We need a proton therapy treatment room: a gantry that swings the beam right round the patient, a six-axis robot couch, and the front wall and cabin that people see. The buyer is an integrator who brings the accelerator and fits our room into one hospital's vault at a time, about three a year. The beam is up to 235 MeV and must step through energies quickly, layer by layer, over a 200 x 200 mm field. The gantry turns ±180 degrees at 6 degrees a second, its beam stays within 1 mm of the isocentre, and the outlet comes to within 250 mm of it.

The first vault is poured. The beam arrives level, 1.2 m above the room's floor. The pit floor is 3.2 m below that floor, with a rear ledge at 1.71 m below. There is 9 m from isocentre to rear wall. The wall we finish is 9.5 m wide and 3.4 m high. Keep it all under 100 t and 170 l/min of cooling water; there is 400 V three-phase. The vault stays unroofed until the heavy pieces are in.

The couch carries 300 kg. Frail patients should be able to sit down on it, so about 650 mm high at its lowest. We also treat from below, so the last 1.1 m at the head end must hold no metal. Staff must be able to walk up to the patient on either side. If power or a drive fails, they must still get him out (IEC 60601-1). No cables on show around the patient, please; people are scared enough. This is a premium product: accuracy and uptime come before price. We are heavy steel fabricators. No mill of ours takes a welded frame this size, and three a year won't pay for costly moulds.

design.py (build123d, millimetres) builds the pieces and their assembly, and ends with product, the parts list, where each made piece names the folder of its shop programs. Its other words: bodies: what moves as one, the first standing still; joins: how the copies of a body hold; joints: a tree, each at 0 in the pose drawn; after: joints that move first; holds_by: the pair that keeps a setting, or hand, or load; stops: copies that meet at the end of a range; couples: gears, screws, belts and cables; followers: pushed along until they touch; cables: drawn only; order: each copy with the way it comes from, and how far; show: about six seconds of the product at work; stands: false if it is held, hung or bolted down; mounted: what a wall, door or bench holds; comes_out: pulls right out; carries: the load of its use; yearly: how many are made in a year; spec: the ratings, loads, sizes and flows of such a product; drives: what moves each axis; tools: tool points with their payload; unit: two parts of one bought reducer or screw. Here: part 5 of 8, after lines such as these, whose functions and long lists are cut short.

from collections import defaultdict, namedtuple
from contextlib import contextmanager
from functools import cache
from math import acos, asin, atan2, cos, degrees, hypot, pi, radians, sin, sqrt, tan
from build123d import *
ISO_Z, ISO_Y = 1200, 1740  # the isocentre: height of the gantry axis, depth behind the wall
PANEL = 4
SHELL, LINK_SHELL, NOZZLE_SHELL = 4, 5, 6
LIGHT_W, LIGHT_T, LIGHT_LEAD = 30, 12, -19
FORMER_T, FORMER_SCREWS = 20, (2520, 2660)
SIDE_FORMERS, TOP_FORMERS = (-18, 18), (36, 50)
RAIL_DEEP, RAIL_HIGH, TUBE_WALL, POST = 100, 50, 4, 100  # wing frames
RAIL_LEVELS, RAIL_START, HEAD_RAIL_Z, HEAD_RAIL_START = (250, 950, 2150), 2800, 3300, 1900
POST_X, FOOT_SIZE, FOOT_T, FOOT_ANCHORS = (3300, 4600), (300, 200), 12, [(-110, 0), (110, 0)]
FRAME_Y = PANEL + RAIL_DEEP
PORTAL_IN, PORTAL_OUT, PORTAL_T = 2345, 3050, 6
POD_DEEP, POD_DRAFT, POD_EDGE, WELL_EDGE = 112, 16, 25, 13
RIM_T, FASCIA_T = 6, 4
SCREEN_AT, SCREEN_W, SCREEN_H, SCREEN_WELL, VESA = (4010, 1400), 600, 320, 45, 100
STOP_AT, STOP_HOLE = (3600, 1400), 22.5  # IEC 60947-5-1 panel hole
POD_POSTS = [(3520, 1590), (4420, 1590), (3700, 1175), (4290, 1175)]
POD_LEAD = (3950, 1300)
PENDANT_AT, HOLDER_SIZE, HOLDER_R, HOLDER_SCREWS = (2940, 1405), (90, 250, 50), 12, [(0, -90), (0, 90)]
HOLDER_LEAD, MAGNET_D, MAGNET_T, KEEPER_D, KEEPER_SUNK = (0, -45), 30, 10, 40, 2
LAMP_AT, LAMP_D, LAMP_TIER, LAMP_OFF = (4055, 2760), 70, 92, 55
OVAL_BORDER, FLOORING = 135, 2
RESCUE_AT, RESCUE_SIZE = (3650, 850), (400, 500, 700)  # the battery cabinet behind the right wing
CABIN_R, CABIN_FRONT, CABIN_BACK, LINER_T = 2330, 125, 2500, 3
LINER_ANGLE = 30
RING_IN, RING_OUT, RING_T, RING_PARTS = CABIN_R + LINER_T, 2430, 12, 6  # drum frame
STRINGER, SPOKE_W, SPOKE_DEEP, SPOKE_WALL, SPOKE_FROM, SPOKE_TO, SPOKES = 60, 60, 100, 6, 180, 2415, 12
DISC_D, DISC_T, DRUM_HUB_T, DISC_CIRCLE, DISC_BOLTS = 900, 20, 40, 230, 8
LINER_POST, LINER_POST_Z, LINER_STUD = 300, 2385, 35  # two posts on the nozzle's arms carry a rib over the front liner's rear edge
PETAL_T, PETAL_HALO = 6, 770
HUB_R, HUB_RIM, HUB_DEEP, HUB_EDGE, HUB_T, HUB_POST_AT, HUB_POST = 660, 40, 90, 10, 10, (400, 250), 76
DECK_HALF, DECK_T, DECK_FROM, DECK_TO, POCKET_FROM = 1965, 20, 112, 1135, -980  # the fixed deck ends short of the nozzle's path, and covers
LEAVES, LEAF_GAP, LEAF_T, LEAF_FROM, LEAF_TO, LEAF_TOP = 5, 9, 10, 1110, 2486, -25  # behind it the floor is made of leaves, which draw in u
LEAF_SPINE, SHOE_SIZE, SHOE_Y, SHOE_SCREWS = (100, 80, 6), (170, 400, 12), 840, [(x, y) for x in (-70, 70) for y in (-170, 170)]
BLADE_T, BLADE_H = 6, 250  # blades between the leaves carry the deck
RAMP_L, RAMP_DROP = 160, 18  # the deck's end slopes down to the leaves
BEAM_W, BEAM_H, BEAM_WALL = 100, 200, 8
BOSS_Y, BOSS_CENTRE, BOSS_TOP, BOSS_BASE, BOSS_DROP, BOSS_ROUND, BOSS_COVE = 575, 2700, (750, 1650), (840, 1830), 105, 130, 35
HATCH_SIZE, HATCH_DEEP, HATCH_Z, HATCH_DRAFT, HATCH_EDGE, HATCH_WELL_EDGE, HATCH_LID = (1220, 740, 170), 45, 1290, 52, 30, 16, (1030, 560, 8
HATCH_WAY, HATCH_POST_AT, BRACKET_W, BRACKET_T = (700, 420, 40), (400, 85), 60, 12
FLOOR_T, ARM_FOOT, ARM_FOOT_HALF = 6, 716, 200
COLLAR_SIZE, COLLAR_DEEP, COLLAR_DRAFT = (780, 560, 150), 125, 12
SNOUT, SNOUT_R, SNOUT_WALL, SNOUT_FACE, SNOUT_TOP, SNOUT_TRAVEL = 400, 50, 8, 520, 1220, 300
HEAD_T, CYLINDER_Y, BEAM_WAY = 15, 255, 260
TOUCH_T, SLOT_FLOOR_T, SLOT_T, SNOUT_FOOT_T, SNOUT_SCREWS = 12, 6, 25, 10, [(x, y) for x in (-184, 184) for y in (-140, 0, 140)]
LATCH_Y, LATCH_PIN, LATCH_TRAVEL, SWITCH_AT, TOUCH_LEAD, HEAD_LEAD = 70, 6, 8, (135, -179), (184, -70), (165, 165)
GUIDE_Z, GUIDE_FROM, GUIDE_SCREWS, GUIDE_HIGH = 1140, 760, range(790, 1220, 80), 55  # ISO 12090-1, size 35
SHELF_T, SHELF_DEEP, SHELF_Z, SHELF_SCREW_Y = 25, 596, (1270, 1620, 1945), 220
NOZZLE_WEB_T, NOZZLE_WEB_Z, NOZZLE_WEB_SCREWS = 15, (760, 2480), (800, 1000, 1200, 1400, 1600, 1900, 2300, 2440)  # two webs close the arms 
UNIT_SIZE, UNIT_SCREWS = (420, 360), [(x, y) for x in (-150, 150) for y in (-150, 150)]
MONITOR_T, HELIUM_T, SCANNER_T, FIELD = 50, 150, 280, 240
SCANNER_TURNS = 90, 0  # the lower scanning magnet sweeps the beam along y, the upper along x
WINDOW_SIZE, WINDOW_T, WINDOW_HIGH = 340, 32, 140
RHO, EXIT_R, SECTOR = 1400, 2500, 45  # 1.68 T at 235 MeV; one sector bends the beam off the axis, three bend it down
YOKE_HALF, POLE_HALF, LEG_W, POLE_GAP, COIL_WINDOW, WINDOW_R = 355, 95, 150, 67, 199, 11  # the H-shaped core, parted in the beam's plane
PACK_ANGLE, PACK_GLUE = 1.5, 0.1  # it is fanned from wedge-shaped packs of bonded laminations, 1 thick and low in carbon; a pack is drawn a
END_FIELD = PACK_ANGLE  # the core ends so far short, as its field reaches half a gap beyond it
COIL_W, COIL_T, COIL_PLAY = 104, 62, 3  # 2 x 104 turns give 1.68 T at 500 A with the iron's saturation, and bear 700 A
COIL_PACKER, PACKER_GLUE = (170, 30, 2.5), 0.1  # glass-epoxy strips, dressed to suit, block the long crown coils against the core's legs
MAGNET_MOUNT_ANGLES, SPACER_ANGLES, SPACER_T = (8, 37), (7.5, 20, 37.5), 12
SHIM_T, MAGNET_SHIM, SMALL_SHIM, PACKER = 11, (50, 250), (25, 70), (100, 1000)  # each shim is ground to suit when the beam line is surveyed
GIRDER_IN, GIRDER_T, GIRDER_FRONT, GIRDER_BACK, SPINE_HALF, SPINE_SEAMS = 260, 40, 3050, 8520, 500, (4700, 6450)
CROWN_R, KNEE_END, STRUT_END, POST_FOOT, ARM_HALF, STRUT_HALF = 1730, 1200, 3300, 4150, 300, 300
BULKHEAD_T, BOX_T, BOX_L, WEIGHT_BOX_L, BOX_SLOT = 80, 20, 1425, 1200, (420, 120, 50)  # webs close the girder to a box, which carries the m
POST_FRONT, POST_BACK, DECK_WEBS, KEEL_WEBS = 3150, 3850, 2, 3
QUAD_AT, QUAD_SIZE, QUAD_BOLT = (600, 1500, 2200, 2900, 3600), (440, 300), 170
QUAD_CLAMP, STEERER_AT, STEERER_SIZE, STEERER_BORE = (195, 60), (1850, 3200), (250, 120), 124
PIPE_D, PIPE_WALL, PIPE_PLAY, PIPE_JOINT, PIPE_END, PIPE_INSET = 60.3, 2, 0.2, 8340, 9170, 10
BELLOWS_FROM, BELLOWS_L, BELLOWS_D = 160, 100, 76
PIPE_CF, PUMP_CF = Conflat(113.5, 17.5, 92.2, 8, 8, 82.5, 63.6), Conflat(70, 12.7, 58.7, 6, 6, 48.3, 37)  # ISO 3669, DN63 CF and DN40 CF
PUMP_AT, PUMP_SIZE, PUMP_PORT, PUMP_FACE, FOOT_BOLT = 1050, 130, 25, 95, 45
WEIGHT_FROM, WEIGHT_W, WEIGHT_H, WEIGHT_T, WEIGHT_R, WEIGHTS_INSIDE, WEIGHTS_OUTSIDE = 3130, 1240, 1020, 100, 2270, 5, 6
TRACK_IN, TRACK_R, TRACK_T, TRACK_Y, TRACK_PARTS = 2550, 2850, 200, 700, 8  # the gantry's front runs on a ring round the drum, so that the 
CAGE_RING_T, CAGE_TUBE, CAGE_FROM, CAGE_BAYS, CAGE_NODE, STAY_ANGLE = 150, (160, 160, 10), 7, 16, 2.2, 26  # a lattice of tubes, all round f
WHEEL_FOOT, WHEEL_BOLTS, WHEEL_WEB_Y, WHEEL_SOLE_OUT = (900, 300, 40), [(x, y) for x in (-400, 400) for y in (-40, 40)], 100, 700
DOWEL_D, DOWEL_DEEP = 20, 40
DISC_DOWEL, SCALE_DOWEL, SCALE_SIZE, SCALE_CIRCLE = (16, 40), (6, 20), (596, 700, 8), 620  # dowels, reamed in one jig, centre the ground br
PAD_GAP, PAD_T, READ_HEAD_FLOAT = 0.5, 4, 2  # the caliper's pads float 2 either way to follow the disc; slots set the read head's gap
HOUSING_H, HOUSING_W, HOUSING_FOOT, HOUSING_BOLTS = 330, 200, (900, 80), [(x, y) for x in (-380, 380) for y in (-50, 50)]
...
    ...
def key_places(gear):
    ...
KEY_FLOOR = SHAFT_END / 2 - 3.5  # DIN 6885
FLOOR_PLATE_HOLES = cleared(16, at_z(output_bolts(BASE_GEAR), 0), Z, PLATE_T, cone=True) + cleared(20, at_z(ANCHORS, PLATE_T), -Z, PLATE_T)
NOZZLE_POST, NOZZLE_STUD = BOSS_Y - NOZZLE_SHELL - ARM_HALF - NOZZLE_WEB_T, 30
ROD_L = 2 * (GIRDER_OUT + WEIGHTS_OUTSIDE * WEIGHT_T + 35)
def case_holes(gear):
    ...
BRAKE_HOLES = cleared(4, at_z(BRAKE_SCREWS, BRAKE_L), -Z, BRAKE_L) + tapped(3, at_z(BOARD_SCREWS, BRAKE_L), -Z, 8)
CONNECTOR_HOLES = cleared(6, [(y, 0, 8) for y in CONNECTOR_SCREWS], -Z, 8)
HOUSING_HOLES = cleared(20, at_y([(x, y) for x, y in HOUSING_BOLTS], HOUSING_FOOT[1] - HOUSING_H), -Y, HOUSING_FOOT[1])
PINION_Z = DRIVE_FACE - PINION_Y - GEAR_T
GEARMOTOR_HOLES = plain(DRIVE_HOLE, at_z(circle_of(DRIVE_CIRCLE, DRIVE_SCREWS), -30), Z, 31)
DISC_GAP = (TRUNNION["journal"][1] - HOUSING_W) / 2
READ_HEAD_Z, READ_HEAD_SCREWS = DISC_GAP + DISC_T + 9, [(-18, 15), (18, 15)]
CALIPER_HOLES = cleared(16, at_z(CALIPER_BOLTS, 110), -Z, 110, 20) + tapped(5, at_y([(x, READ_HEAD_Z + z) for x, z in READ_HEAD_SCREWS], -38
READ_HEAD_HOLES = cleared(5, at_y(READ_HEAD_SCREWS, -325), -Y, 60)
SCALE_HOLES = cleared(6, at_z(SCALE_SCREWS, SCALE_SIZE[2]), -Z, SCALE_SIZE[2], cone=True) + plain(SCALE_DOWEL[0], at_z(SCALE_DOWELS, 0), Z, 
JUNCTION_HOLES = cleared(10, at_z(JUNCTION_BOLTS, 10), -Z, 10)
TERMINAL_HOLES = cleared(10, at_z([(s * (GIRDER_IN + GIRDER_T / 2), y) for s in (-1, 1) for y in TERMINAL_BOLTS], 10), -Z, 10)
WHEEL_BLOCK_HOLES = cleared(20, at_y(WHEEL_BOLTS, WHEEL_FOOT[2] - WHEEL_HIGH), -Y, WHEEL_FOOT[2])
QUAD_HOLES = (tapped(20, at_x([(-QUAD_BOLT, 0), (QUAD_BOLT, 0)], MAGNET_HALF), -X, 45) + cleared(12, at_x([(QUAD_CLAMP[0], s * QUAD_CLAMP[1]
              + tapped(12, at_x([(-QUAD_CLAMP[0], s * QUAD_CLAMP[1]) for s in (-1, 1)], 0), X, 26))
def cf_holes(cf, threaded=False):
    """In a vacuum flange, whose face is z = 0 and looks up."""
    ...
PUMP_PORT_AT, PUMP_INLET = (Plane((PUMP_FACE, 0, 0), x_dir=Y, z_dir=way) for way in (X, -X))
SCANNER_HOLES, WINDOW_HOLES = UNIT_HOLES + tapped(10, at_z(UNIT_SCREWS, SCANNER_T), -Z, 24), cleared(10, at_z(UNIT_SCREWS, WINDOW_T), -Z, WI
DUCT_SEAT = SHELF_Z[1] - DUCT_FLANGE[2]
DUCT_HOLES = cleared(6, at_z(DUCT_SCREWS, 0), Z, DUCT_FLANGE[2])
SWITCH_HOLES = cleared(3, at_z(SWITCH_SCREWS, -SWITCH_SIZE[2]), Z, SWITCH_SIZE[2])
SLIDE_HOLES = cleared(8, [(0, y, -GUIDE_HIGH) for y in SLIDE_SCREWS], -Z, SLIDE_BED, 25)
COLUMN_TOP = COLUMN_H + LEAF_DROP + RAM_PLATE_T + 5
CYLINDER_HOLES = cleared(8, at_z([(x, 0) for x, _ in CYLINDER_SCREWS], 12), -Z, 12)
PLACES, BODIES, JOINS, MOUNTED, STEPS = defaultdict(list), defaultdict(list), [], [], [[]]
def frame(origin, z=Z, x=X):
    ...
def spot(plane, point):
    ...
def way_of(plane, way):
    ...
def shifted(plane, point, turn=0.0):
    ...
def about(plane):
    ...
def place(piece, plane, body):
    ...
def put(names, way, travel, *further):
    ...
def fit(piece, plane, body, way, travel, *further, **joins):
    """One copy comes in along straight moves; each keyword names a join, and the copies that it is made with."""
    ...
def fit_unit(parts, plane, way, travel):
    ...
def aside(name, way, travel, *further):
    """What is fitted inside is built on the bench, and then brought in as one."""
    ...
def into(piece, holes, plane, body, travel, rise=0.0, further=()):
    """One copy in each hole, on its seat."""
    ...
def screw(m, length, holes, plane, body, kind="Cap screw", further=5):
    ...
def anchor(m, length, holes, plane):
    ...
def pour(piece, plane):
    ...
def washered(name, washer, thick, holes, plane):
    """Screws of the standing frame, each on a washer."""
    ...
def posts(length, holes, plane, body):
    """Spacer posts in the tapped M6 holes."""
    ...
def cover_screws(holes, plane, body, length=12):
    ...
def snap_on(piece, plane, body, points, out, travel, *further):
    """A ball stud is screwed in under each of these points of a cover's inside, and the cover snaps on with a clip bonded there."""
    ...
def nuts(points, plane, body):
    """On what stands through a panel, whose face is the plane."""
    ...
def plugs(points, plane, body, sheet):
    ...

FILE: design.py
def on_wall(side, back, thick, z=0):
    """A flat piece of the right wing, or the same one turned over for the left."""
    return frame((0, back, z), -Y) if side > 0 else frame((0, back - thick, z), Y, -X)


def on_floor(side, z, thick):
    return frame((0, 0, z)) if side > 0 else frame((0, 0, z + thick), -Z, -X)


def axis_at(y, turn=0):
    """Across the gantry's axis, looking into the room."""
    return shifted(frame((0, y, ISO_Z), -Y), (0, 0, 0), turn)


def beside(x, origin=Vector(), turn=0):
    """A plate in the girder's plane."""
    return shifted(frame((x, 0, ISO_Z), X, Y), origin, turn)


# ---------------------------------------------------------------- Pedestals
SIDES = {1: "right", -1: "left"}
DRIVE_WALL = frame((0, DRIVE_FACE, ISO_Z), Y, -X)
JACKS = [frame((side * JACK_X, BEARING_Y, ISO_Z + WEB_TOP + CAP_T), X * side, Y * side) for side in SIDES]


def bed_down(bed, size, sole_at):
    pour(bed, shifted(sole_at, (0, 0, -GROUT)))
    MOUNTED.extend(washered(f"Anchor M24x{SOLE_ANCHOR_L}", "Anchor washer", ANCHOR_WASHER[1], plain(ANCHOR_HOLE, at_z(SOLE_ANCHORS[size], WEB_T), -Z, 0), sole_at))


def jack_screws(jacks, foot):
    """Each is run in until its tip bears on the end of the foot."""
    for jack_at in jacks:
        into("Cap screw M20x100", JACK_HOLES, jack_at, "room", 110, rise=100 - (JACK_X + JACK_BLOCK[2] - foot[0] / 2))


SUPPORT_WHEELS = {}
for side, hand in SIDES.items():
    sole_at, wheel_at = frame((side * (WHEEL_X + WHEEL_SOLE_OUT), TRACK_Y, DEEP_PIT + GROUT), Z, X * side), shifted(axis_at(TRACK_Y), (side * WHEEL_X, WHEEL_Z, 0))
    cap_at = shifted(sole_at, (-WHEEL_SOLE_OUT, 0, WEB_T + WHEEL_WEB_H))
    wheel_jacks = [frame(spot(cap_at, (JACK_X, s * WHEEL_JACK_Y, CAP_T)), cap_at.x_dir, cap_at.y_dir) for s in SIDES]
    with aside(f"{hand} wheel pedestal", Z, 500):  # fillet welds
        sole = fit("Pedestal sole", sole_at, "room", Z, 100)
        webs = [fit("Wheel web", frame(spot(sole_at, (0, s * WHEEL_WEB_Y + WEB_T / 2, WEB_T)), -sole_at.y_dir, sole_at.x_dir), "room", Z, 100, weld=sole) for s in SIDES]
        fit("Pedestal side", frame(spot(sole_at, (-WHEEL_SOLE_OUT / 2, 0, WEB_T)), sole_at.x_dir, sole_at.y_dir), "room", Z, WHEEL_WEB_H + 10, weld=[sole, *webs])
        cap = fit("Wheel cap", cap_at, "room", Z, 100, weld=webs)
        for jack_at in wheel_jacks:
            fit("Jack block", jack_at, "room", Z, 100, weld=cap)
        into("Levelling screw", SOLE_HOLES, sole_at, "room", LEVELLER_L, LEVELLER_L - WEB_T - GROUT)
    bed_down("Grout bed", SOLE_SIZE, sole_at)
    fit("Wheel shim", shifted(cap_at, (0, 0, CAP_T)), "room", Z, 100)
    SUPPORT_WHEELS[f"{hand} wheel"] = wheel_at, fit_unit([("Wheel block", "room"), ("Support wheel", f"{hand} wheel")], wheel_at, Z, 100)[1]
    jack_screws(wheel_jacks, WHEEL_FOOT)
    screw(20, 90, WHEEL_BLOCK_HOLES, wheel_at, "room")
sole_at = frame((0, BEARING_Y, PIT + GROUT))
with aside("rear pedestal", Z, 500):  # fillet welds
    sole = fit("Rear sole", sole_at, "room", Z, 100)
    webs = [fit(piece, frame((0, BEARING_Y + y, ISO_Z), Y, -X), "room", Z, 100, weld=sole) for piece, y in (("Pedestal web", -HOUSING_W / 2), ("Drive web", HOUSING_W / 2 - WEB_T))]
    ends = [fit("Pedestal brace", frame((side * (WEB_W + WEB_T) / 2 - WEB_T / 2, BEARING_Y, ISO_Z), X, Y), "room", X * side, 100, weld=[sole, *webs]) for side in SIDES]
    cap = fit("Pedestal cap", frame((0, BEARING_Y, ISO_Z + WEB_TOP)), "room", Z, 100, weld=webs + ends)
    for jack_at in JACKS:
        fit("Jack block", jack_at, "room", Z, 100, weld=cap)
    into("Levelling screw", REAR_SOLE_HOLES, sole_at, "room", LEVELLER_L, LEVELLER_L - WEB_T - GROUT)
bed_down("Rear grout bed", REAR_SOLE_SIZE, sole_at)
fit("Housing shim", frame((0, BEARING_Y, ISO_Z + WEB_TOP + CAP_T)), "room", Z, 100)
MOUNTED.append(fit("Loom cabinet", frame((LOOP_X, 0, PIT)), "room", Z, 100))


# ---------------------------------------------------------------- Gantry
def girder_side(side):
    x, way = GIRDER_IN if side > 0 else -GIRDER_OUT, X * side
    plates = defaultdict(list)
    with aside(f"{SIDES[side]} girder side", way, 300):  # butt welds, bevelled
        def weld_on(piece, to, origin=Vector(), turn=0):
            plates[piece].append(fit(piece, beside(x, origin, turn), "gantry", way, 100, weld=to))
            return plates[piece][-1]
        front = weld_on("Spine front", [])
        middle = weld_on("Spine middle", front)
        rear = weld_on("Spine rear", middle)
        weld_on("Weight arm", front)
        last = knee = weld_on("Knee plate", weld_on("Girder post", front))
        weld_on("Strut foot", [weld_on("Strut plate", knee), rear])
        for centre, first in SECTORS[:3]:
            last = weld_on("Crown plate", last, centre, first)
        arm = weld_on("Nozzle arm", last)
        for piece in ("Lower hatch bracket", "Upper hatch bracket"):
            for y in (-HATCH_POST_AT[1], HATCH_POST_AT[1]):
                fit(piece, frame((0, ISO_Y + y + side * BRACKET_T / 2, ISO_Z), Y * -side, way), "gantry", way, 100, weld=arm)
    return plates


def girder_box():
    """Bulkheads and webs between the two sides: fillet welds along both edges."""
    upright = lambda y, z: frame((0, y + BOX_T, ISO_Z + z), -Y)
    spine = lambda k: [f"Spine {name}" for name, y0, y1 in zip(("front", "middle", "rear"), SPINE_ENDS, SPINE_ENDS[1:]) if y0 - BOX_L < BOX_FROM + k * BOX_L < y1]
    webs = [("Bulkhead", frame((0, BOX_FROM, ISO_Z), -Y), ["Spine front"]), ("Bulkhead", frame((0, GIRDER_BACK - SHIM_T - BULKHEAD_T, ISO_Z), Y, -X), ["Spine rear"])]
    webs += [("Girder web", frame((0, BOX_FROM + k * BOX_L, ISO_Z + z)), spine(k)) for z, count in ((SPINE_HALF - BOX_T, DECK_WEBS), (-SPINE_HALF, KEEL_WEBS)) for k in range(count)]
    webs += [("Girder web", upright(y, SPINE_HALF), ["Girder post"]) for y in (POST_FRONT, POST_BACK)] + [("Girder web", upright(POST_FRONT, SPINE_HALF + BOX_L), ["Girder post", "Knee plate", "Crown plate"])]
    webs += [("Weight web", upright(y, -SPINE_HALF - WEIGHT_BOX_L), ["Weight arm"]) for y in (WEIGHT_FROM, WEIGHT_FROM + WEIGHT_W - BOX_T)]
    left = girder_side(-1)
    names = [fit(piece, at, "gantry", X, 600) for piece, at, _ in webs]
    right = girder_side(1)
    JOINS.extend([name, side[plate_name][0], "weld"] for name, (_, _, on) in zip(names, webs) for plate_name in on for side in (left, right))
    return names[:2], {1: right, -1: left}


def girder_bolts(side, mounts, m, length, travel=110):
    """A shim slides in at each place, and a bolt goes through the girder's side and the shim."""
    for at, way in mounts:
        fit("Magnet shim" if m == 20 else "Small shim", beside(MAGNET_HALF if side > 0 else -GIRDER_IN, at, degrees(atan2(way.Y, way.X))), "gantry", way_of(beside(0), way), travel)
    screw(m, length, cleared(m, [at for at, _ in mounts], Z * -side, GIRDER_T), beside(side * GIRDER_OUT), "gantry")


def facing(side, x, centre, first):
    """A magnet's plate, from so far off the beam's plane outward to that side."""
    return beside(x, centre, first) if side > 0 else about(beside(-x, centre, first + SECTOR))


def half_cores(side):
    for k, (centre, first) in enumerate(SECTORS):
        start, end = first + END_FIELD * (k in (0, 3)), first + SECTOR - END_FIELD * (k > 1)
        with aside(f"{SIDES[side]} half core {k + 1}", X, 300):  # stitch welds along both edges
            back = fit("Dipole strongback", facing(side, CORE_HALF, centre, first), "gantry", X, 300)
            packs = []
            for n in range(round((end - start) / PACK_ANGLE)):
                out = way_of(beside(0), polar(1, start + PACK_ANGLE * (n + (side > 0))))
                packs.append(place("Dipole yoke", frame(spot(beside(0), centre) + out * RHO, out.cross(X * side), out), "gantry"))
            for n in range(2):
                put(packs[n::2], X * -side, CORE_HALF + 10)
            JOINS.extend([pack, back, "weld"] for pack in packs)


def tie_screws(side):
    for at in SECTORS:
        screw(16, 55, STRONGBACK_HOLES, facing(side, CORE_HALF, *at), "gantry", "Countersunk screw")


def cage(sides):
    """Site welds: the rear ring with its spokes and stays on the girder, then the lattice with the track ring, slid on over the drum."""
    rear = {}
    for side, plates in sides.items():
        at = frame((0, WEIGHT_FROM - CAGE_RING_T * (side < 0), ISO_Z), Y * -side, X * side)
        rear[side] = [fit("Cage ring end", at, "gantry", X * side, 600, weld=plates["Crown plate"][1])]
        for k in range(3):
            rear[side].append(fit("Cage ring", shifted(at, (0, 0, 0), -TRACK_ANGLE * k), "gantry", way_of(at, polar(1, TRACK_ANGLE * (0.5 - k))), 600, weld=rear[side][-1:] + plates["Weight arm"] * (k == 2)))
        spoke = fit("Cage spoke", frame((side * GIRDER_OUT, WEIGHT_FROM + CAGE_TUBE[0] / 2, ISO_Z), X * side, Y), "gantry", X * side, 2600, weld=plates["Spine front"] + rear[side][1:3])
        along, across = (Vector(side * x, y) for x, y in (polar(1, STAY_ANGLE - 90), polar(1, STAY_ANGLE)))
        fit("Cage stay", frame(Vector(side * CAGE_R, WEIGHT_FROM + CAGE_TUBE[0], ISO_Z) - along * STAY_L, along, across), "gantry", X * side, 300, weld=[spoke, *plates["Spine rear"]])
    JOINS.append([rear[1][-1], rear[-1][-1], "weld"])
    on_ring = lambda angle, y: spot(axis_at(y), polar(CAGE_R, 90 - angle))
    with aside("lattice", -Y, 3200):
        track = []
        for k in range(TRACK_PARTS):
            track.append(fit("Track ring", axis_at(CAGE_ENDS[1], 90 - TRACK_ANGLE * (k + 1)), "gantry", Y, TRACK_T + 10, weld=track[-1:] + track[:k == TRACK_PARTS - 1]))
        for k in range(CAGE_BAYS):
            angles = (CAGE_FROM + CAGE_STEP * k + CAGE_NODE, CAGE_FROM + CAGE_STEP * (k + 1) - CAGE_NODE)[::-1 if k % 2 else 1]
            start, end = map(on_ring, angles, CAGE_ENDS)
            along, (behind, ahead) = (end - start).normalized(), (int(angle // TRACK_ANGLE) for angle in angles)
            fit("Cage tube", frame(start, along, Y - along * along.Y), "gantry", Y, 100, weld=[track[ahead], (rear[1] + rear[-1][::-1])[behind]])
    return track

def coils(side):
    """Each coil comes with its beds stuck on."""
    names, back = [], POLE_GAP / 2 + COIL_T
    for piece, sectors in (("Crown coil", SECTORS[:3]), ("Entry coil", SECTORS[3:])):
        with aside(f"{SIDES[side]} {piece.lower()}", X, 300):
            names.append(fit(piece, beside(POLE_GAP / 2 if side > 0 else -back, *sectors[0]), "gantry", X, 300))
            for at in sectors:
                for bed in ("Inner coil bed", "Outer coil bed"):
                    fit(bed, facing(side, back, *at), "gantry", X * side, 20, glue=names[-1])
    return names


def flanged(tube, at, *ends):
    """A vacuum tube, TIG-welded to its flanges."""
    name = fit(tube, at, "gantry", X, 100)
    for flange, face in ends:
        fit(flange, face, "gantry", face.z_dir, 30, weld=name)
    return name


def gasket(face, piece="Pipe gasket"):
    fit(piece, face, "gantry", face.z_dir, 10)


def flange_screws(face):
    """They stand all round the pipe, so each is brought up to it alone."""
    for h in cf_holes(PIPE_CF):
        screw(PIPE_CF.bolt, 30, [h], face, "gantry")


NOZZLE = frame((0, ISO_Y, ISO_Z))
ALONG_BEAM = way_of(beside(0), DOWN_LINE)
TRUNNIONS, GEAR_AT = [frame((0, GIRDER_FRONT, ISO_Z), -Y), frame((0, GIRDER_BACK + GEAR_T, ISO_Z), Y)], frame((0, GIRDER_BACK, ISO_Z), Y)
MAIN_BEARING = axis_at(BEARING_Y)
CYLINDER, WINDOW = shifted(NOZZLE, (0, CYLINDER_Y, SHELF_Z[0] + SHELF_T)), shifted(NOZZLE, (0, 0, WINDOW_Z))
LATCH = frame(spot(NOZZLE, (-SNOUT / 2, LATCH_Y, SLOT_Z + SLOT_T / 2)), -X, Y)
SWITCH = shifted(NOZZLE, (*SWITCH_AT, SLOT_Z + SLOT_T))
on_beam = lambda s: frame(spot(beside(0), on_line(s, RHO)), ALONG_BEAM)
DRIFT_ENDS, WINDOW_FACE, TAIL_JOINT, TAIL_END = (about(on_beam(DRIFT_FROM)), on_beam(DRIFT - DRIFT_FROM)), shifted(WINDOW, (0, 0, WINDOW_HIGH)), frame((0, PIPE_JOINT, ISO_Z), Y), frame((0, PIPE_END, ISO_Z), Y)
with aside("gantry", Z, 4000):
    BULKHEADS, GIRDER_SIDES = girder_box()
    with aside("magnets", Z, 2400):  # stacked on a lifting frame, and lowered between the girder's sides with a shim's thickness to spare at each
        half_cores(-1)
        put([place("Dipole tie", shifted(beside(0, *at), (*p, 0)), "gantry") for at in SECTORS for p in TIES_AT], X, 300)
        tie_screws(-1)
        lower_coils, packers = coils(-1), {}
        with aside("beam line", X, 600):
            drift = flanged("Drift tube", on_beam(DRIFT_FROM), *(("Weld flange", face) for face in DRIFT_ENDS))
            fit("Pump nipple", on_beam(PUMP_AT), "gantry", X, 50, weld=drift)
            port = frame(spot(on_beam(PUMP_AT), PUMP_PORT_AT.origin), X, on_beam(PUMP_AT).y_dir)
            gasket(port, "Pump gasket")
            fit("Ion pump", on_beam(PUMP_AT), "gantry", X, 50)
            screw(PUMP_CF.bolt, 20, cf_holes(PUMP_CF), port, "gantry")
            for s in STEERER_AT:  # their bores pass over the flange
                fit("Steering magnet", on_beam(s), "gantry", ALONG_BEAM, DRIFT - s)
            for s in QUAD_AT:
                halves = [shifted(on_beam(s), (0, 0, 0), turn) for turn in (0, 180)]
                for at in halves:
                    fit("Quadrupole half", at, "gantry", at.x_dir, 60, clamp=drift)
                for at in halves:
                    screw(12, 60, QUAD_HOLES, at, "gantry")
            for face, piece, far_end in zip(DRIFT_ENDS, ("Crown chamber", "Entry chamber"), (about(WINDOW_FACE), TAIL_JOINT)):
                beyond = shifted(face, (0, 0, BELLOWS_L))
                gasket(face)
                fit("Bellows", face, "gantry", face.z_dir, 50)
                flange_screws(face)
                gasket(beyond)
                with aside(piece.lower(), face.z_dir, 100):
                    flanged(piece, beside(0), ("Weld flange", about(beyond)), ("Tapped weld flange", far_end))
                flange_screws(about(beyond))
            gasket(about(WINDOW_FACE))
            fit("Vacuum window", WINDOW, "gantry", -Z, 100)
            flange_screws(WINDOW_FACE)
            for k, (centre, first) in enumerate(SECTORS):
                for out in (way_of(beside(0), polar(1, first + a)) for a in SPACER_ANGLES):
                    for way in (out, -out):
                        spacer_at = shifted(frame(spot(beside(0), centre) + out * RHO, way.cross(X), way), (0, 0, -SPACER_T / 2))
                        spacer = fit("Coil spacer", spacer_at, "gantry", way, 40, glue=lower_coils[k // 3])
                        if k < 3:
                            packers[spacer] = frame(spot(spacer_at, (POLE_HALF + COIL_PLAY + COIL_W + PACKER_GLUE, 0, SPACER_T / 2)), way)
        for spacer, packer_at in packers.items():
            fit("Coil packer", packer_at, "gantry", X, 300, glue=spacer)
        coils(1)
        half_cores(1)
        tie_screws(1)  # the half cores close on their legs; the beds press coils and spacers together, and let the warm copper grow
    for side in SIDES:
        girder_bolts(side, DIPOLE_MOUNTS, 20, 70, 230)
        girder_bolts(side, QUAD_MOUNTS, 20, 90, 165)
    girder_bolts(1, FOOT_MOUNTS, 10, 70, STRUT_HALF + 100)
    gasket(TAIL_JOINT)
    with aside("tail", Y, 900):
        flanged("Tail tube", TAIL_JOINT, ("Weld flange", about(TAIL_JOINT)), ("Weld flange", TAIL_END))
        gasket(TAIL_END)
        fit("Entry window", about(TAIL_END), "gantry", Y, 50)
        flange_screws(TAIL_END)
    flange_screws(about(TAIL_JOINT))
    for at in (TRUNNIONS[0], GEAR_AT):
        fit("Trunnion shim", shifted(at, (0, 0, -SHIM_T)), "gantry", at.z_dir, 800)
    BULL_GEAR = fit("Bull gear", GEAR_AT, "gantry", Y, 800)
    for at, bulkhead, pin, between_them in zip(TRUNNIONS, BULKHEADS, ("Trunnion dowel", "Gear dowel"), (0, GEAR_T)):  # the front one carries the drum
        trunnion = fit("Trunnion", at, "gantry", at.z_dir, 800)
        JOINS += [[name, bulkhead, "press"] for name in into(pin, dowel_holes(-between_them - DOWEL_DEEP), at, "gantry", 220)]
        screw(24, 120 + between_them, TRUNNION_HOLES, at, "gantry")
    fit_unit([("Main bearing housing", "room"), ("Main bearing ring", "gantry")], MAIN_BEARING, Y, 450)
    BRAKE_DISC_AT = shifted(TRUNNIONS[1], (0, 0, TRUNNION_L))
    JOINS += [[name, trunnion, "press"] for name in into("Disc dowel", DISC_DOWEL_HOLES, BRAKE_DISC_AT, "gantry", 50, -DISC_DOWEL[1])]
    brake_disc = fit("Brake disc", BRAKE_DISC_AT, "gantry", Y, 200)
    screw(20, 50, DISC_HOLES, BRAKE_DISC_AT, "gantry")
    JOINS += [[name, brake_disc, "press"] for name in into("Scale dowel", SCALE_DOWEL_HOLES, BRAKE_DISC_AT, "gantry", 30, SCALE_SIZE[2] - 1 - SCALE_DOWEL[1])]
    scale_at = shifted(BRAKE_DISC_AT, (0, 0, DISC_T))
    fit("Gantry encoder ring", scale_at, "gantry", Y, 200)
    screw(6, 20, SCALE_HOLES, scale_at, "gantry", "Countersunk screw")
    for turn in (0, 180):
        guide_at = shifted(BRAKE_DISC_AT, (0, 0, DISC_T), turn)
        fit("Tail guide", guide_at, "gantry", Y, 30, guide_at.x_dir * 100)
        screw(6, 20, TAIL_GUIDE_HOLES, guide_at, "gantry")

    # The nozzle's inside: shelves, rails and snout
    for k, (z, turn) in reversed(list(enumerate(zip(SHELF_Z, (0, *SCANNER_TURNS))))):
        if not k:
            fit("Helium duct", shifted(NOZZLE, (0, 0, DUCT_SEAT)), "gantry", -Z, 700)
            screw(6, 20, DUCT_HOLES, shifted(NOZZLE, (0, 0, DUCT_SEAT)), "gantry")
        with aside(f"nozzle shelf at {z}", -Y if k else Y, 800):
            shelf_at, top = shifted(NOZZLE, (0, 0, z)), z + SHELF_T
            fit("Nozzle shelf", shelf_at, "gantry", Z, 50)
            stack = ["Scanning magnet"] if k else ["Spot monitor", "Dose chamber", "Dose chamber", "Helium chamber"]
            for n, piece in enumerate(stack):
                fit(piece, shifted(NOZZLE, (0, 0, top + n * MONITOR_T), turn), "gantry", Z, 50)
            screw(10, 40 + MONITOR_T * (len(stack) - 1), cleared(10, at_z(UNIT_SCREWS, 0), Z, SHELF_T), shelf_at, "gantry")
            if not k:
                SNOUT_DRIVE = fit_unit([("Snout cylinder", "gantry"), ("Snout rod", "snout")], CYLINDER, Z, 100)
                screw(8, 25, CYLINDER_HOLES, CYLINDER, "gantry")
        for side in SIDES:
            girder_bolts(side, SHELF_MOUNTS[2 * k:2 * k + 2], 12, 70)
    screw(10, 50, WINDOW_HOLES, WINDOW, "gantry")
    for side in SIDES:
        rail_at = frame((side * (GIRDER_IN - RAIL_BED_T), ISO_Y, ISO_Z), X * -side, Y * -side)
        fit("Rail bed", shifted(rail_at, (0, 0, -RAIL_BED_T)), "gantry", -Y, 400)
        fit_unit([("Guide rail", "gantry"), ("Guide block", "snout")], rail_at, -Y, 400)
        screw(8, 60, cleared(8, [(0, z, -RAIL_BED_T - GIRDER_T) for z in GUIDE_SCREWS], Z, GIRDER_T), rail_at, "gantry")
    with aside("snout", -Z, 750):  # TIG fillet welds
        snout = fit("Snout", shifted(NOZZLE, (0, 0, SNOUT_FROM)), "snout", Z, 50)
        fit("Snout head", shifted(NOZZLE, (0, 0, SNOUT_TOP)), "snout", Z, 50, weld=snout)
        fit("Snout foot", shifted(NOZZLE, (0, 0, SLOT_Z + SLOT_T)), "snout", -Z, 50, weld=snout)
        SHIFTER_SWITCH = fit_unit([("Shifter switch", "snout"), ("Switch plunger", "switch")], SWITCH, -Z, 30)
        screw(3, 25, SWITCH_HOLES, SWITCH, "snout")
    screw(8, 20, [h for s in SIDES for h in cleared(8, at_x(BLOCK_SCREWS, s * (SNOUT / 2 - SNOUT_WALL)), X * s, SNOUT_WALL)], NOZZLE, "snout", further=100)
    screw(12, 35, cleared(12, [(0, CYLINDER_Y, SNOUT_TOP)], Z, HEAD_T), NOZZLE, "snout")

    # The nozzle's covers
    shells = []
    for way in (-1, 1):
        shell_at = frame(NOZZLE.origin, Y * way, X * -way)
        fit("Nozzle web", shifted(shell_at, (0, 0, ARM_HALF)), "gantry", Y * way, 100)
        screw(12, 35, NOZZLE_WEB_HOLES, shifted(shell_at, (0, 0, ARM_HALF)), "gantry")
        into("Nozzle post", tapped(10, at_z(NOZZLE_POSTS, ARM_HALF + NOZZLE_WEB_T), -Z, 0), shell_at, "gantry", NOZZLE_STUD + 5)
        shells.append(fit("Nozzle shell", shell_at, "gantry", Y * way, 620))
        cover_screws(NOZZLE_HOLES, shell_at, "gantry", 16)
    for side in SIDES:  # four posts hold each flank to the arm's brackets, and the hatch is screwed to the posts
        out, up = (Vector(side * way.X, 0, way.Y) for way in (OFF_FLANK, UP_FLANK))
        hatch_at = frame(spot(NOZZLE, (side * HATCH_AT.X, 0, HATCH_AT.Y)), out, up)
        with aside(f"{SIDES[side]} flank", out, 80):  # a butt weld, ground flush
            flank = fit("Nozzle flank", shifted(hatch_at, (0, 0, -PANEL)), "gantry", out, 80)
            down = (out - Z).normalized()
            fit("Nozzle chin", frame(spot(NOZZLE, (side * CHIN_AT.X, 0, CHIN_AT.Y)), down, Y.cross(down)), "gantry", -up, 80, weld=flank)
        posts(HATCH_POST, tapped(6, at_z(HATCH_SCREWS, 0), -Z, 0), hatch_at, "gantry")
        fit("Side hatch", hatch_at, "gantry", out, 80)
        snap_on("Hatch lid", shifted(hatch_at, (0, 0, HATCH_DEEP - FASCIA_T)), "gantry", at_z(HATCH_SCREWS, 0), Z, 30)
    floor_at = shifted(NOZZLE, (0, 0, ARM_FOOT - FLOOR_T))
    fit("Nozzle floor", floor_at, "gantry", -Z, 250)
    screw(8, 20, NOZZLE_FLOOR_HOLES, floor_at, "gantry")
    posts(COLLAR_DEEP - SHELL, NOZZLE_FLOOR_HOLES, floor_at, "gantry")
    fit("Nozzle collar", frame(floor_at.origin, -Z), "gantry", -Z, 250)
    cover_screws(COLLAR_HOLES, frame(floor_at.origin, -Z), "gantry")
    SHIFTER_GUIDE = fit("Shifter guide", shifted(NOZZLE, (0, 0, SLOT_Z)), "snout", -Z, 50)
    slot_floor_at = shifted(NOZZLE, (0, 0, SLOT_Z - SLOT_FLOOR_T))
    slot_floor = fit("Shifter floor", slot_floor_at, "snout", -Z, 50)
    screw(6, 40, SLOT_FLOOR_HOLES, slot_floor_at, "snout", "Countersunk screw")
    bumper, _ = fit_unit([("Touch ring", "snout"), ("Touch foil", "snout")], shifted(NOZZLE, (0, 0, SNOUT_FACE)), -Z, 50)
    JOINS.append([bumper, slot_floor, "glue"])
    RANGE_SHIFTER = fit("Range shifter", shifted(NOZZLE, (0, 0, SLOT_Z)), "shifter", Y, SNOUT)
    SHIFTER_LATCH = fit_unit([("Shifter latch", "snout"), ("Shifter latch pin", "latch")], LATCH, -X, 50)

    # The drum: a welded cage, lined
    into("Liner post", LINER_POST_HOLES, axis_at(ISO_Y - ARM_HALF), "gantry", LINER_STUD + 5)
    rib_at = axis_at(LINER_RIB_Y, RIB_TURN)
    fit("Liner rib", rib_at, "gantry", -Y, 50)
    screw(12, 30, LINER_RIB_HOLES, rib_at, "gantry")
    with aside("drum", -Z, 2000):
        hub = fit("Drum hub", axis_at(CABIN_BACK + SPOKE_DEEP + DRUM_HUB_T), "gantry", -Y, 50)
        angles = [360 * (k + 0.5) / SPOKES for k in range(SPOKES)]
        outward = {a: way_of(axis_at(0), polar(1, a)) for a in angles}
        spokes = {a: fit("Drum spoke", frame(Vector(0, CABIN_BACK + SPOKE_DEEP / 2, ISO_Z) + outward[a] * SPOKE_FROM, outward[a], Y.cross(outward[a])), "gantry", -Y, 150, weld=hub) for a in angles}
        part_of = lambda a: int(a * RING_PARTS // 360)
        back = [fit("Drum ring", axis_at(CABIN_BACK, 360 * k / RING_PARTS), "gantry", -Y, 50, weld=[spokes[a] for a in angles if part_of(a) == k]) for k in range(RING_PARTS)]
        back = [fit("Tapped drum ring", axis_at(CABIN_BACK - RING_T, 360 * k / RING_PARTS), "gantry", -Y, 50, weld=behind) for k, behind in enumerate(back)]
        stringers = {a: fit("Drum stringer", frame(Vector(0, CABIN_FRONT + RING_T, ISO_Z) + outward[a] * (RING_IN + STRINGER / 2), Y, outward[a]), "gantry", -Y, 100, weld=back[part_of(a)]) for a in angles if abs(a - 90) > LINER_ANGLE}
        front = []
        for k in range(RING_PARTS):
            front.append(fit("Tapped drum ring", axis_at(CABIN_FRONT + RING_T, 360 * k / RING_PARTS), "gantry", -Y, 50, weld=[s for a, s in stringers.items() if part_of(a) == k] + front[-1:]))
        walls = []
        for i, j in ((1, 1), (-1, 1), (-1, -1), (1, -1)):
            quarter = lambda back, thick: frame((0, back - thick * (i * j < 0), ISO_Z), Y * -(i * j), X * i)
            behind = [spokes[a] for a in angles if outward[a].X * i > 0 and outward[a].Z * j > 0]
            walls.append(fit("Rear wall inner", quarter(CABIN_BACK, PANEL), "gantry", -Y, 2500, weld=behind))
            fit("Rear wall outer", quarter(CABIN_BACK, PANEL), "gantry", -Y, 2500, weld=[spokes[a] for a in angles if spokes[a] in behind and abs(outward[a].Z) > 0.6])
            fit("Petal", quarter(CABIN_BACK - PANEL, PETAL_T), "gantry", -Y, 2500, glue=walls[-1])
        fit("Liner back", frame((0, 0, ISO_Z)), "gantry", -Y, 2500)
        fit("Liner front", frame((0, 0, ISO_Z)), "gantry", -Y, 1300)
        into("Button screw M5x12", LINER_HOLES + LINER_BACK_HOLES, frame((0, 0, ISO_Z)), "gantry", 20, rise=0.05)  # a flat head on a hollow face
        for k, piece in enumerate(["Liner right", *["Liner panel"] * (360 // LINER_ANGLE - 4), "Liner left"]):
            panel_at = frame((0, 0, ISO_Z), *(way.rotate(Axis.Y, LINER_ANGLE * (k + 1.5)) for way in (Z, X)))
            fit(piece, panel_at, "gantry", -Y, 2500)
            into("Button screw M5x12", LINER_PANEL_HOLES, panel_at, "gantry", 20, rise=0.05)
        fit("Hub ring", axis_at(CABIN_BACK - PANEL - PETAL_T - HUB_DEEP / 2), "gantry", -Y, 2500)
        screw(8, 30, cleared(8, at_z(HUB_RING_AT, 0), Z, PANEL), axis_at(CABIN_BACK), "gantry")
        posts(HUB_POST, tapped(6, at_z(HUB_POSTS, 0), -Z, 0), axis_at(CABIN_BACK - PANEL), "gantry")
        nuts(HUB_POSTS, axis_at(CABIN_BACK - PANEL), "gantry")
    screw(20, 70, DRUM_HUB_HOLES, axis_at(CABIN_BACK + SPOKE_DEEP + DRUM_HUB_T), "gantry")
    into("Button screw M5x12", LINER_RIB_SCREWS, frame((0, 0, ISO_Z)), "gantry", 20, rise=0.05)
    fit("Hub light", axis_at(CABIN_BACK - PANEL), "gantry", -Y, 2500, glue=walls)
    fit("Hub face", axis_at(CABIN_BACK - PANEL - HUB_POST), "gantry", -Y, 120, Z * -200, Y * -2400)
    cover_screws(HUB_HOLES, axis_at(CABIN_BACK - PANEL - HUB_POST), "gantry", 20)
    edge = fit("Shield edge", frame((0, ISO_Y - BOSS_Y, ISO_Z), -Y), "gantry", -Y, 1200, glue=shells[0])
    shield = fit("Shield", axis_at(ISO_Y - BOSS_Y - RIM_T), "gantry", -Y, 1200, glue=edge)
    plugs(NOZZLE_POSTS, axis_at(ISO_Y - BOSS_Y - RIM_T - FASCIA_T), "gantry", shield)
    TRACK = cage(GIRDER_SIDES)

    # The weights and the spool cover welds of the cage, and follow it
    for k in range(WEIGHTS_INSIDE):
        fit("Counterweight", beside((k - WEIGHTS_INSIDE / 2) * WEIGHT_T, WEIGHT_AT), "gantry", -Z, WEIGHT_H + 20)
    for x in (-GIRDER_IN, GIRDER_IN - PACKER_T):
        for y in sorted({p[0] for p in ROD_AT}):
            fit("Weight packer", beside(x, (y, WEIGHT_AT[1])), "gantry", -Z, WEIGHT_H + 20)
    for side in SIDES:
        for k in range(WEIGHTS_OUTSIDE):
            fit("Counterweight", beside(side * (GIRDER_OUT + (k + 0.5) * WEIGHT_T) - WEIGHT_T / 2, WEIGHT_AT), "gantry", X * side, 200)
    into("Tie rod", plain(24, at_z(ROD_AT, 0), -Z, 0), beside(ROD_L / 2), "gantry", ROD_L + 10)
    for side in SIDES:
        into("Tie nut", plain(24, at_z(ROD_AT, 0), Z * -side, 0), beside(side * (GIRDER_OUT + WEIGHTS_OUTSIDE * WEIGHT_T)), "gantry", 50)
    cheeks = [fit("Spool cheek", axis_at(y, 90 - 90 * side), "gantry", X * side, 1000, weld=GIRDER_SIDES[side]["Spine rear"]) for side in SIDES for y in (SPOOL_FROM, SPOOL_TO + SPOOL_CHEEK_T)]
    fit("Gantry terminal box", frame((0, 0, ISO_Z + SPINE_HALF)), "gantry", -X, 1300)
    screw(10, 30, TERMINAL_HOLES, frame((0, 0, ISO_Z + SPINE_HALF)), "gantry")
    spool_halves = [frame((0, 0, ISO_Z), out, Y.cross(out)) for out in at_y([polar(1, 180 - SPOOL_ANGLE * (k + 0.5)) for k in range(2)], 0)]
    for out in (way_of(at, bar) for at in spool_halves for bar in SPOOL_BARS):
        fit("Spool bar", frame(out * (SPOOL_R - SPOOL_WALL - SPOOL_BAR[1] / 2 - 0.2) + (0, SPOOL_Y, ISO_Z), out, Y.cross(out)), "gantry", out, 150, weld=cheeks[:2] if out.X > 0 else cheeks[2:])
    for at in spool_halves:
        fit("Spool drum", at, "gantry", at.z_dir, 1000)
        screw(6, 20, SPOOL_HOLES, at, "gantry", "Countersunk screw")
jack_screws(JACKS, HOUSING_FOOT)
washered("Cap screw M20x130", "Housing washer", HEAVY_WASHER_T, HOUSING_HOLES, MAIN_BEARING)
GANTRY_DRIVES = []
for k, ((x, z), seat) in enumerate(zip(DRIVES, DRIVE_SEATS)):
    drive_at, body = frame((x, DRIVE_FACE, ISO_Z + z), -Y), f"pinion {k + 1}"
    shaft_at = shifted(drive_at, (0, 0, 0), 180 / PINION_TEETH)
    seat_at = frame((seat[0], DRIVE_FACE, ISO_Z + seat[1]), -Y)
    fit("Eccentric sleeve", frame(seat_at.origin, -Y, drive_at.origin - seat_at.origin), "room", Y, 200)
    with aside(f"gantry drive {k + 1}", Y, 600):
        unit = [place("Gantry gearmotor", drive_at, "room"), place("Gantry drive shaft", shaft_at, body)]
        put(unit, Y, 100)
        pinion = fit("Pinion", shifted(shaft_at, (0, 0, PINION_Z)), body, -Y, 120)
        fit("Locking assembly", shifted(shaft_at, (0, 0, PINION_Z)), body, -Y, 120, press=[unit[1], pinion])  # it slides in loose, and its own screws clamp it to both
        GANTRY_DRIVES.append((body, drive_at, unit, pinion))
    washered("Cap screw M16x70", "Drive washer", HEAVY_WASHER_T, GEARMOTOR_HOLES, seat_at)
put([place("Brake caliper", DRIVE_WALL, "room")] + [place("Caliper pad", shifted(DRIVE_WALL, (0, 0, DISC_GAP + z)), "room") for z in (-PAD_GAP - PAD_T, DISC_T + PAD_GAP)], -Z, 120)
screw(16, 120, CALIPER_HOLES, DRIVE_WALL, "room")
fit("Gantry encoder head", shifted(DRIVE_WALL, (0, 0, READ_HEAD_Z)), "room", Y, 100)
washered("Cap screw M5x70", "Read head washer", 1, READ_HEAD_HOLES, shifted(DRIVE_WALL, (0, 0, READ_HEAD_Z)))
fit("Gantry connector box", DRIVE_WALL, "room", Y, 200)
screw(10, 30, JUNCTION_HOLES, DRIVE_WALL, "room")

# ---------------------------------------------------------------- Moving floor and deck: cantilevered from the room's floor into the drum
Leaf = namedtuple("Leaf", "at slide_at shoe_at carriage drive")
FLOOR_LEAVES, LEAF_X = {}, [LEAF_PITCH * (k - LEAVES // 2) for k in range(LEAVES)]

for k, x in enumerate(LEAF_X):
    body, shoe_at, leaf_at = f"leaf {k + 1}", frame((x, SHOE_Y, LEAF_Z - LEAF_SPINE[1] - SHOE_SIZE[2])), frame((x, LEAF_MID, LEAF_Z))
    carriage, slide_at = (body, shoe_at) if x else ("leaf column", shifted(shoe_at, (0, 0, -COLUMN_TOP)))
    with aside(f"floor {body}", -Y, 3600):
        MOUNTED.append(fit("Deck beam", frame(spot(slide_at, (0, SLIDE_FROM, -SLIDE_HIGH - BEAM_H / 2)), Y), "room", Z, 50))
        FLOOR_LEAVES[body] = Leaf(leaf_at, slide_at, shoe_at, carriage, fit_unit([("Floor slide", "room"), ("Floor carriage", carriage)], slide_at, Z, 50))
        screw(8, 30, SLIDE_HOLES, slide_at, "room")
        if not x:
            COLUMN, LEAF_LIFT = slide_at, fit_unit([("Leaf column", carriage), ("Leaf ram", body)], slide_at, Z, 50)
            screw(8, 25, SHOE_HOLES, slide_at, carriage)
        with aside(f"frame of {body}", Z, 50):  # fillet welds
            shoe = fit("Leaf shoe", shoe_at, body, Z, 50)
            fit("Leaf spine", frame((x, LEAF_SPINE_FROM, LEAF_Z - LEAF_SPINE[1] / 2), Y), body, Z, 50, weld=shoe)
        screw(8, 25, SHOE_HOLES, shoe_at, body)
        leaf = fit("Floor leaf", leaf_at, body, Z, 50)
        screw(8, 20, LEAF_HOLES, leaf_at, body, "Countersunk screw")
        fit("Safety mat", shifted(leaf_at, (0, 0, LEAF_T)), body, Z, 50, glue=leaf)
CONNECTOR = frame(((LEAF_PITCH - BLADE_T) / 2, CONNECTOR_Y, CONNECTOR_Z), -X, Y)
with aside("deck", -Y, 2200):  # fillet welds
    blades = {x: place("Deck blade", frame((x - BLADE_T / 2, 0, 0), X, Y), "room") for x in (x + LEAF_PITCH / 2 for x in LEAF_X[:-1])}
    put(blades.values(), Z, 0)
    decks = [fit("Deck plate" if x else "Middle deck plate", frame((x, 0, -DECK_T)), "room", Z, 50, weld=[blade for at, blade in blades.items() if abs(at - x) < LEAF_PITCH]) for x in LEAF_X]
    fit("Base connector", CONNECTOR, "room", -X, 50)
    screw(6, 16, CONNECTOR_HOLES, CONNECTOR, "room")
MOUNTED += blades.values()
ramp_head, ramp_up = Vector(0, DECK_TO - RAMP_L, 0), Vector(0, RAMP_DROP, RAMP_L).normalized()
for side, deck in zip(SIDES, (decks[-1], decks[0])):
    fit("Deck side seal", on_floor(side, 0, FLOORING), "room", Z, 20, glue=deck)
    fit("Ramp seal", frame(ramp_head + ramp_up * (FLOORING * (side < 0)), ramp_up * side, X * side), "room", ramp_up, 20, glue=deck)

# ---------------------------------------------------------------- Facade
WING_BOX, FLOOR_BOX = (3950, 400), (-3300, 500)
for side, hand in SIDES.items():
    with aside(f"{hand} wing frame", -Y, 500):  # MIG fillet welds
        uprights, feet = [], [frame((side * x, FRAME_Y + POST / 2, 0)) for x in POST_X]
        rails = []
        for foot_at in feet:
            MOUNTED.append(fit("Post foot", foot_at, "room", Z, 50))
            uprights.append(fit("Wing post", shifted(foot_at, (0, 0, FOOT_T)), "room", Z, 100, weld=MOUNTED[-1]))
        for piece, x, z in [("Wing rail", RAIL_START, z) for z in RAIL_LEVELS] + [("Head rail", HEAD_RAIL_START, HEAD_RAIL_Z)]:
            rails.append(fit(piece, frame((side * x, PANEL + RAIL_DEEP / 2, z), X * side, Y), "room", -Y, 150, weld=uprights))
        portal = fit("Portal side", on_wall(side, FRAME_Y + PORTAL_T, PORTAL_T, ISO_Z), "room", Y, 50, weld=rails[:3])
        fit("Portal top", on_wall(side, FRAME_Y + PORTAL_T, PORTAL_T, ISO_Z), "room", Y, 50, weld=[portal, rails[3]])
    for foot_at in feet:
        anchor(16, 150, FOOT_HOLES, foot_at)
    skin = {piece: fit(piece, on_wall(side, PANEL, PANEL), "room", -Y, 50, glue=[rails[k] for k in on])
            for piece, on in (("Wing foot", [0]), ("Wing middle", [1]), ("Wing head", [2, 3]), ("Wall foot", [0, 1]), ("Wall middle", [2]), ("Wall head" if side > 0 else "Lamp wall", [3]))}
    wing = list(skin.values())[:3]
    fit("Cable bush", frame((side * POD_LEAD[0], 0, POD_LEAD[1]), Y), "room", -Y, 20, press=wing[1])
    for piece, angles, shell_at in (("Arch side", SIDE_FORMERS, frame((0, 0, ISO_Z), -Y, X * side)), (f"Arch top {hand}", TOP_FORMERS, frame((0, 0, ISO_Z), -Y))):
        radial = [Vector(side * cos(radians(a)), 0, sin(radians(a))) for a in angles]
        with aside(f"{hand} {piece.lower()}", -Y, 300):
            shell = fit(piece, shell_at, "room", Y, 50)
            for out in radial:
                fit("Arch former", shifted(frame((0, 0, ISO_Z), Y.cross(out), out), (0, 0, -FORMER_T / 2)), "room", Y, 260, glue=shell)
        into("Cap screw M8x25", cleared(8, [out * r for out in radial for r in FORMER_SCREWS], -Y, PORTAL_T), frame((0, FRAME_Y + PORTAL_T, ISO_Z)), "room", 250, further=[X * side * 2500])
    fit("Arch light", on_wall(side, 0, LIGHT_T, ISO_Z), "room", -Y, 200, glue=wing)
    fit("Wing trim" if side > 0 else "Wing trim left", frame((0, 0, 0), -Y), "room", -Y, 100, glue=wing)
    face, flip = frame((0, 0, 0), -Y), lambda points: [(side * x, y) for x, y in points]
    posts(POD_DEEP - SHELL, tapped(6, at_z(flip(POD_POSTS), 0), -Z, 0), face, "room")
    nuts(flip(POD_POSTS), face, "room")
    with aside(f"{hand} console", -Y, 120):
        pod = fit(f"Console {hand}", face, "room", -Y, 50)
        fit("Touch screen", shifted(face, (*flip([SCREEN_AT])[0], POD_DEEP - SCREEN_WELL)), "room", -Y, 80)
        screw(4, 10, cleared(4, at_z(flip(VESA_AT), POD_DEEP - SCREEN_WELL - SHELL), Z, SHELL), face, "room")
    cover_screws(cleared(6, at_z(flip(POD_POSTS), POD_DEEP), -Z, SHELL), face, "room")
    rim = fit("Console light rim", on_wall(side, -POD_DEEP, RIM_T), "room", -Y, 50, glue=pod)
    fascia = fit("Console fascia", on_wall(side, -POD_DEEP - RIM_T, FASCIA_T), "room", -Y, 50, glue=rim)
    plugs(flip(POD_POSTS), shifted(face, (0, 0, POD_DEEP + RIM_T + FASCIA_T)), "room", fascia)
    fit("Stop button", shifted(face, (*flip([STOP_AT])[0], POD_DEEP + RIM_T + FASCIA_T)), "room", -Y, 60, snap=pod)
    holder_at = shifted(face, (*flip([PENDANT_AT])[0], 0))
    holder = fit("Pendant holder", holder_at, "room", -Y, 80)
    screw(6, 45, HOLDER_HOLES, holder_at, "room")
    nuts(HOLDER_SCREWS, holder_at, "room")
    fit("Cord bush", shifted(holder_at, (*HOLDER_LEAD, -PANEL)), "room", Y, 20, press=wing[1])
    magnet = fit("Holder magnet", shifted(holder_at, (0, 0, HOLDER_SIZE[2] - KEEPER_SUNK - MAGNET_T)), "room", -Y, 20, glue=holder)
    fit("Charging contact", shifted(holder_at, (*HOLDER_LEAD, HOLDER_SIZE[2])), "room", -Y, 20, press=holder)
    with aside(f"{hand} pendant", -Y, 80):
        pendant = [place(piece, shifted(holder_at, (0, 0, HOLDER_SIZE[2] + z)), "room") for piece, z in (("Pendant", 0), ("Pendant display", 38))]
        put(pendant, -Y, 80)
        fit("Pendant plate", shifted(holder_at, (0, 0, HOLDER_SIZE[2])), "room", Y, 20, glue=pendant[0], magnet=magnet)
    MOUNTED.append(fit("Wing connector box", frame((side * WING_BOX[0], WING_BOX[1], 0)), "room", Z, 100))
MOUNTED.append(fit("Wing connector box", frame((*FLOOR_BOX, 0)), "room", Z, 100))
MOUNTED.append(fit("Rescue supply", frame((*RESCUE_AT, 0)), "room", Y, 100))
LAMP = frame((-LAMP_AT[0], -LAMP_OFF, LAMP_AT[1]))
put([place("Lamp base", LAMP, "room")] + [place(f"{colour} lamp", shifted(LAMP, (0, 0, k * LAMP_TIER)), "room") for k, colour in enumerate(("Red", "Yellow", "Green"))], -Y, 100)
screw(5, 16, cleared(5, [(-x, PANEL, z) for x, z in LAMP_SCREWS], -Y, PANEL), Plane.XY, "room")

# ---------------------------------------------------------------- Couch robot
Joint = namedtuple("Joint", "gear at host driven range speed rated peak")
COUCH = {  # rated: the motor's torque through its reducer at 80%, or less where the reducer sets the limit at this speed
    "J1": Joint(BASE_GEAR, frame((0, J1_Y, J1_SEAT)), "link", "room", [-120, 120], 10, 3000, 4900),
    "J2": Joint(BASE_GEAR, frame((0, J2_Y, LINK_Z + SEAT_DROP), -Z), "link", "turret", [-150, 150], 10, 3000, 4900),
    "J3": Joint(LIFT_GEAR, frame((SEAT_X, J3_Y, ARM_Z), -X, Y), "turret", "forearm", [-19, 40], 5, 8900, 11000),
    "J4": Joint(TILT_GEAR, frame((0, J3_Y + ROLL_SEAT, ARM_Z), -Y), "forearm", "wrist", [-20, 20], 5, 3000, 3100),
    "J5": Joint(TILT_GEAR, frame((WRIST_HALF, WRIST_Y, ARM_Z), -X, Y), "wrist", "fork", [-80, 20], 5, 3000, 3100),  # 100 in all, set off centre: beyond 20 the fork meets J4's flange
    "J6": Joint(WRIST_GEAR, frame((0, WRIST_Y, ARM_Z + YAW_SEAT), -Z), "fork", "couch", [-110, 110], 10, 3000, 3100)}
UNITS = {}


def joint_unit(name):
    """Reducer, frameless motor, brake, encoders and board, built up on the reducer."""
    gear, at, host, driven = COUCH[name][:4]
    motor, rotor, up, lift = gear.motor, f"{name} rotor", at.z_dir, "Lift " * (gear.brakes == 2)
    level, top = lambda z, r=0: shifted(at, (r, 0, z)), brakes_end(gear)
    case, output, drive_in = fit_unit([(f"{gear.name} reducer case", host), (f"{gear.name} reducer output", driven), (f"{gear.name} reducer input", rotor)], at, up, 100)
    tube = fit((lift + "cable tube").capitalize(), at, driven, up, 60, glue=output)  # retaining compound
    fit(f"{motor.name} motor seal", level(-0.6), host, up, 200)
    with aside(f"{name} rotor", up, 200):
        shaft = fit((lift + "rotor shaft").capitalize(), at, rotor, up, 50)
        magnets = fit(f"{motor.name} rotor", at, rotor, up, 150, glue=shaft)
        fit("Tube seal", level(2 - INPUT_L), rotor, -up, 20, press=shaft)
        fit("Shaft key", level(key_places(gear)[0], KEY_FLOOR), rotor, at.x_dir, 10)
    with aside(f"{name} stator", up, 200):
        housing = fit(f"{motor.name} motor housing", at, host, up, 50)
        inner, outer = fit_unit([("Rotor bearing inner", rotor), ("Rotor bearing outer", host)], level(END_WALL), -up, 100)
        stator = fit(f"{motor.name} stator", at, host, -up, 100, glue=housing)
        fit("Motor socket", level(HOUSING_L, motor.socket), host, up, 20)
    JOINS.extend([[inner, shaft, "press"], [outer, housing, "press"]])
    screw(5, 20, motor_housing_holes(motor), at, host)
    for k in range(gear.brakes):
        fit("Shaft key", level(key_places(gear)[k + 1], KEY_FLOOR), rotor, at.x_dir, 10)
    for k in range(gear.brakes):
        fit_unit([((lift + "brake").capitalize(), host), ((lift + "brake rotor").capitalize(), rotor)], level(HOUSING_L + k * BRAKE_L), up, 80)
    screw(4, 35 if gear.brakes == 1 else 55, BRAKE_HOLES, level(top - BRAKE_L), host)
    inner, outer = fit_unit([("Tube bearing inner", driven), ("Tube bearing outer", rotor)], level(top), up, 30)
    JOINS.extend([[inner, tube, "press"], [outer, shaft, "press"]])
    fit("Motor encoder ring", level(top), rotor, up, 30, glue=shaft)
    fit("Output encoder ring", level(top), driven, up, 30, glue=tube)
    into("Board spacer", [h for h in BRAKE_HOLES if h.tap], level(top - BRAKE_L), host, 15)
    fit("Encoder board", level(top + BOARD_GAP), host, up, 30)
    screw(3, 6, cleared(3, at_z(BOARD_SCREWS, BOARD_T), -Z, BOARD_T), level(top + BOARD_GAP), host)
    UNITS[name] = {"turned": case if name == "J1" else output, "input": drive_in, "stator": stator, "rotor": magnets}


def mount_unit(name, length):
    gear, at, host = COUCH[name][:3]
    with aside(f"{name} unit", -at.z_dir, 220):
        joint_unit(name)
    screw(gear.bolt, length, case_holes(gear), at, host)


BASE, TURRET, ELBOW, WRIST = frame((0, J1_Y, 0)), frame((0, J2_Y, TURRET_Z)), frame((0, J3_Y, ARM_Z)), frame((0, WRIST_Y, ARM_Z))
HALVES = frame((0, J1_Y, LINK_Z), Z, -X), frame((0, J2_Y, LINK_Z), -Z, -X)
with aside("robot base", Z, 300):
    joint_unit("J1")
    FLOOR_PLATE = fit("Floor plate", BASE, "room", -Z, 50)
    screw(16, 55, FLOOR_PLATE_HOLES, BASE, "room", "Countersunk screw")
MOUNTED.append(FLOOR_PLATE)
anchor(20, 200, FLOOR_PLATE_HOLES, BASE)
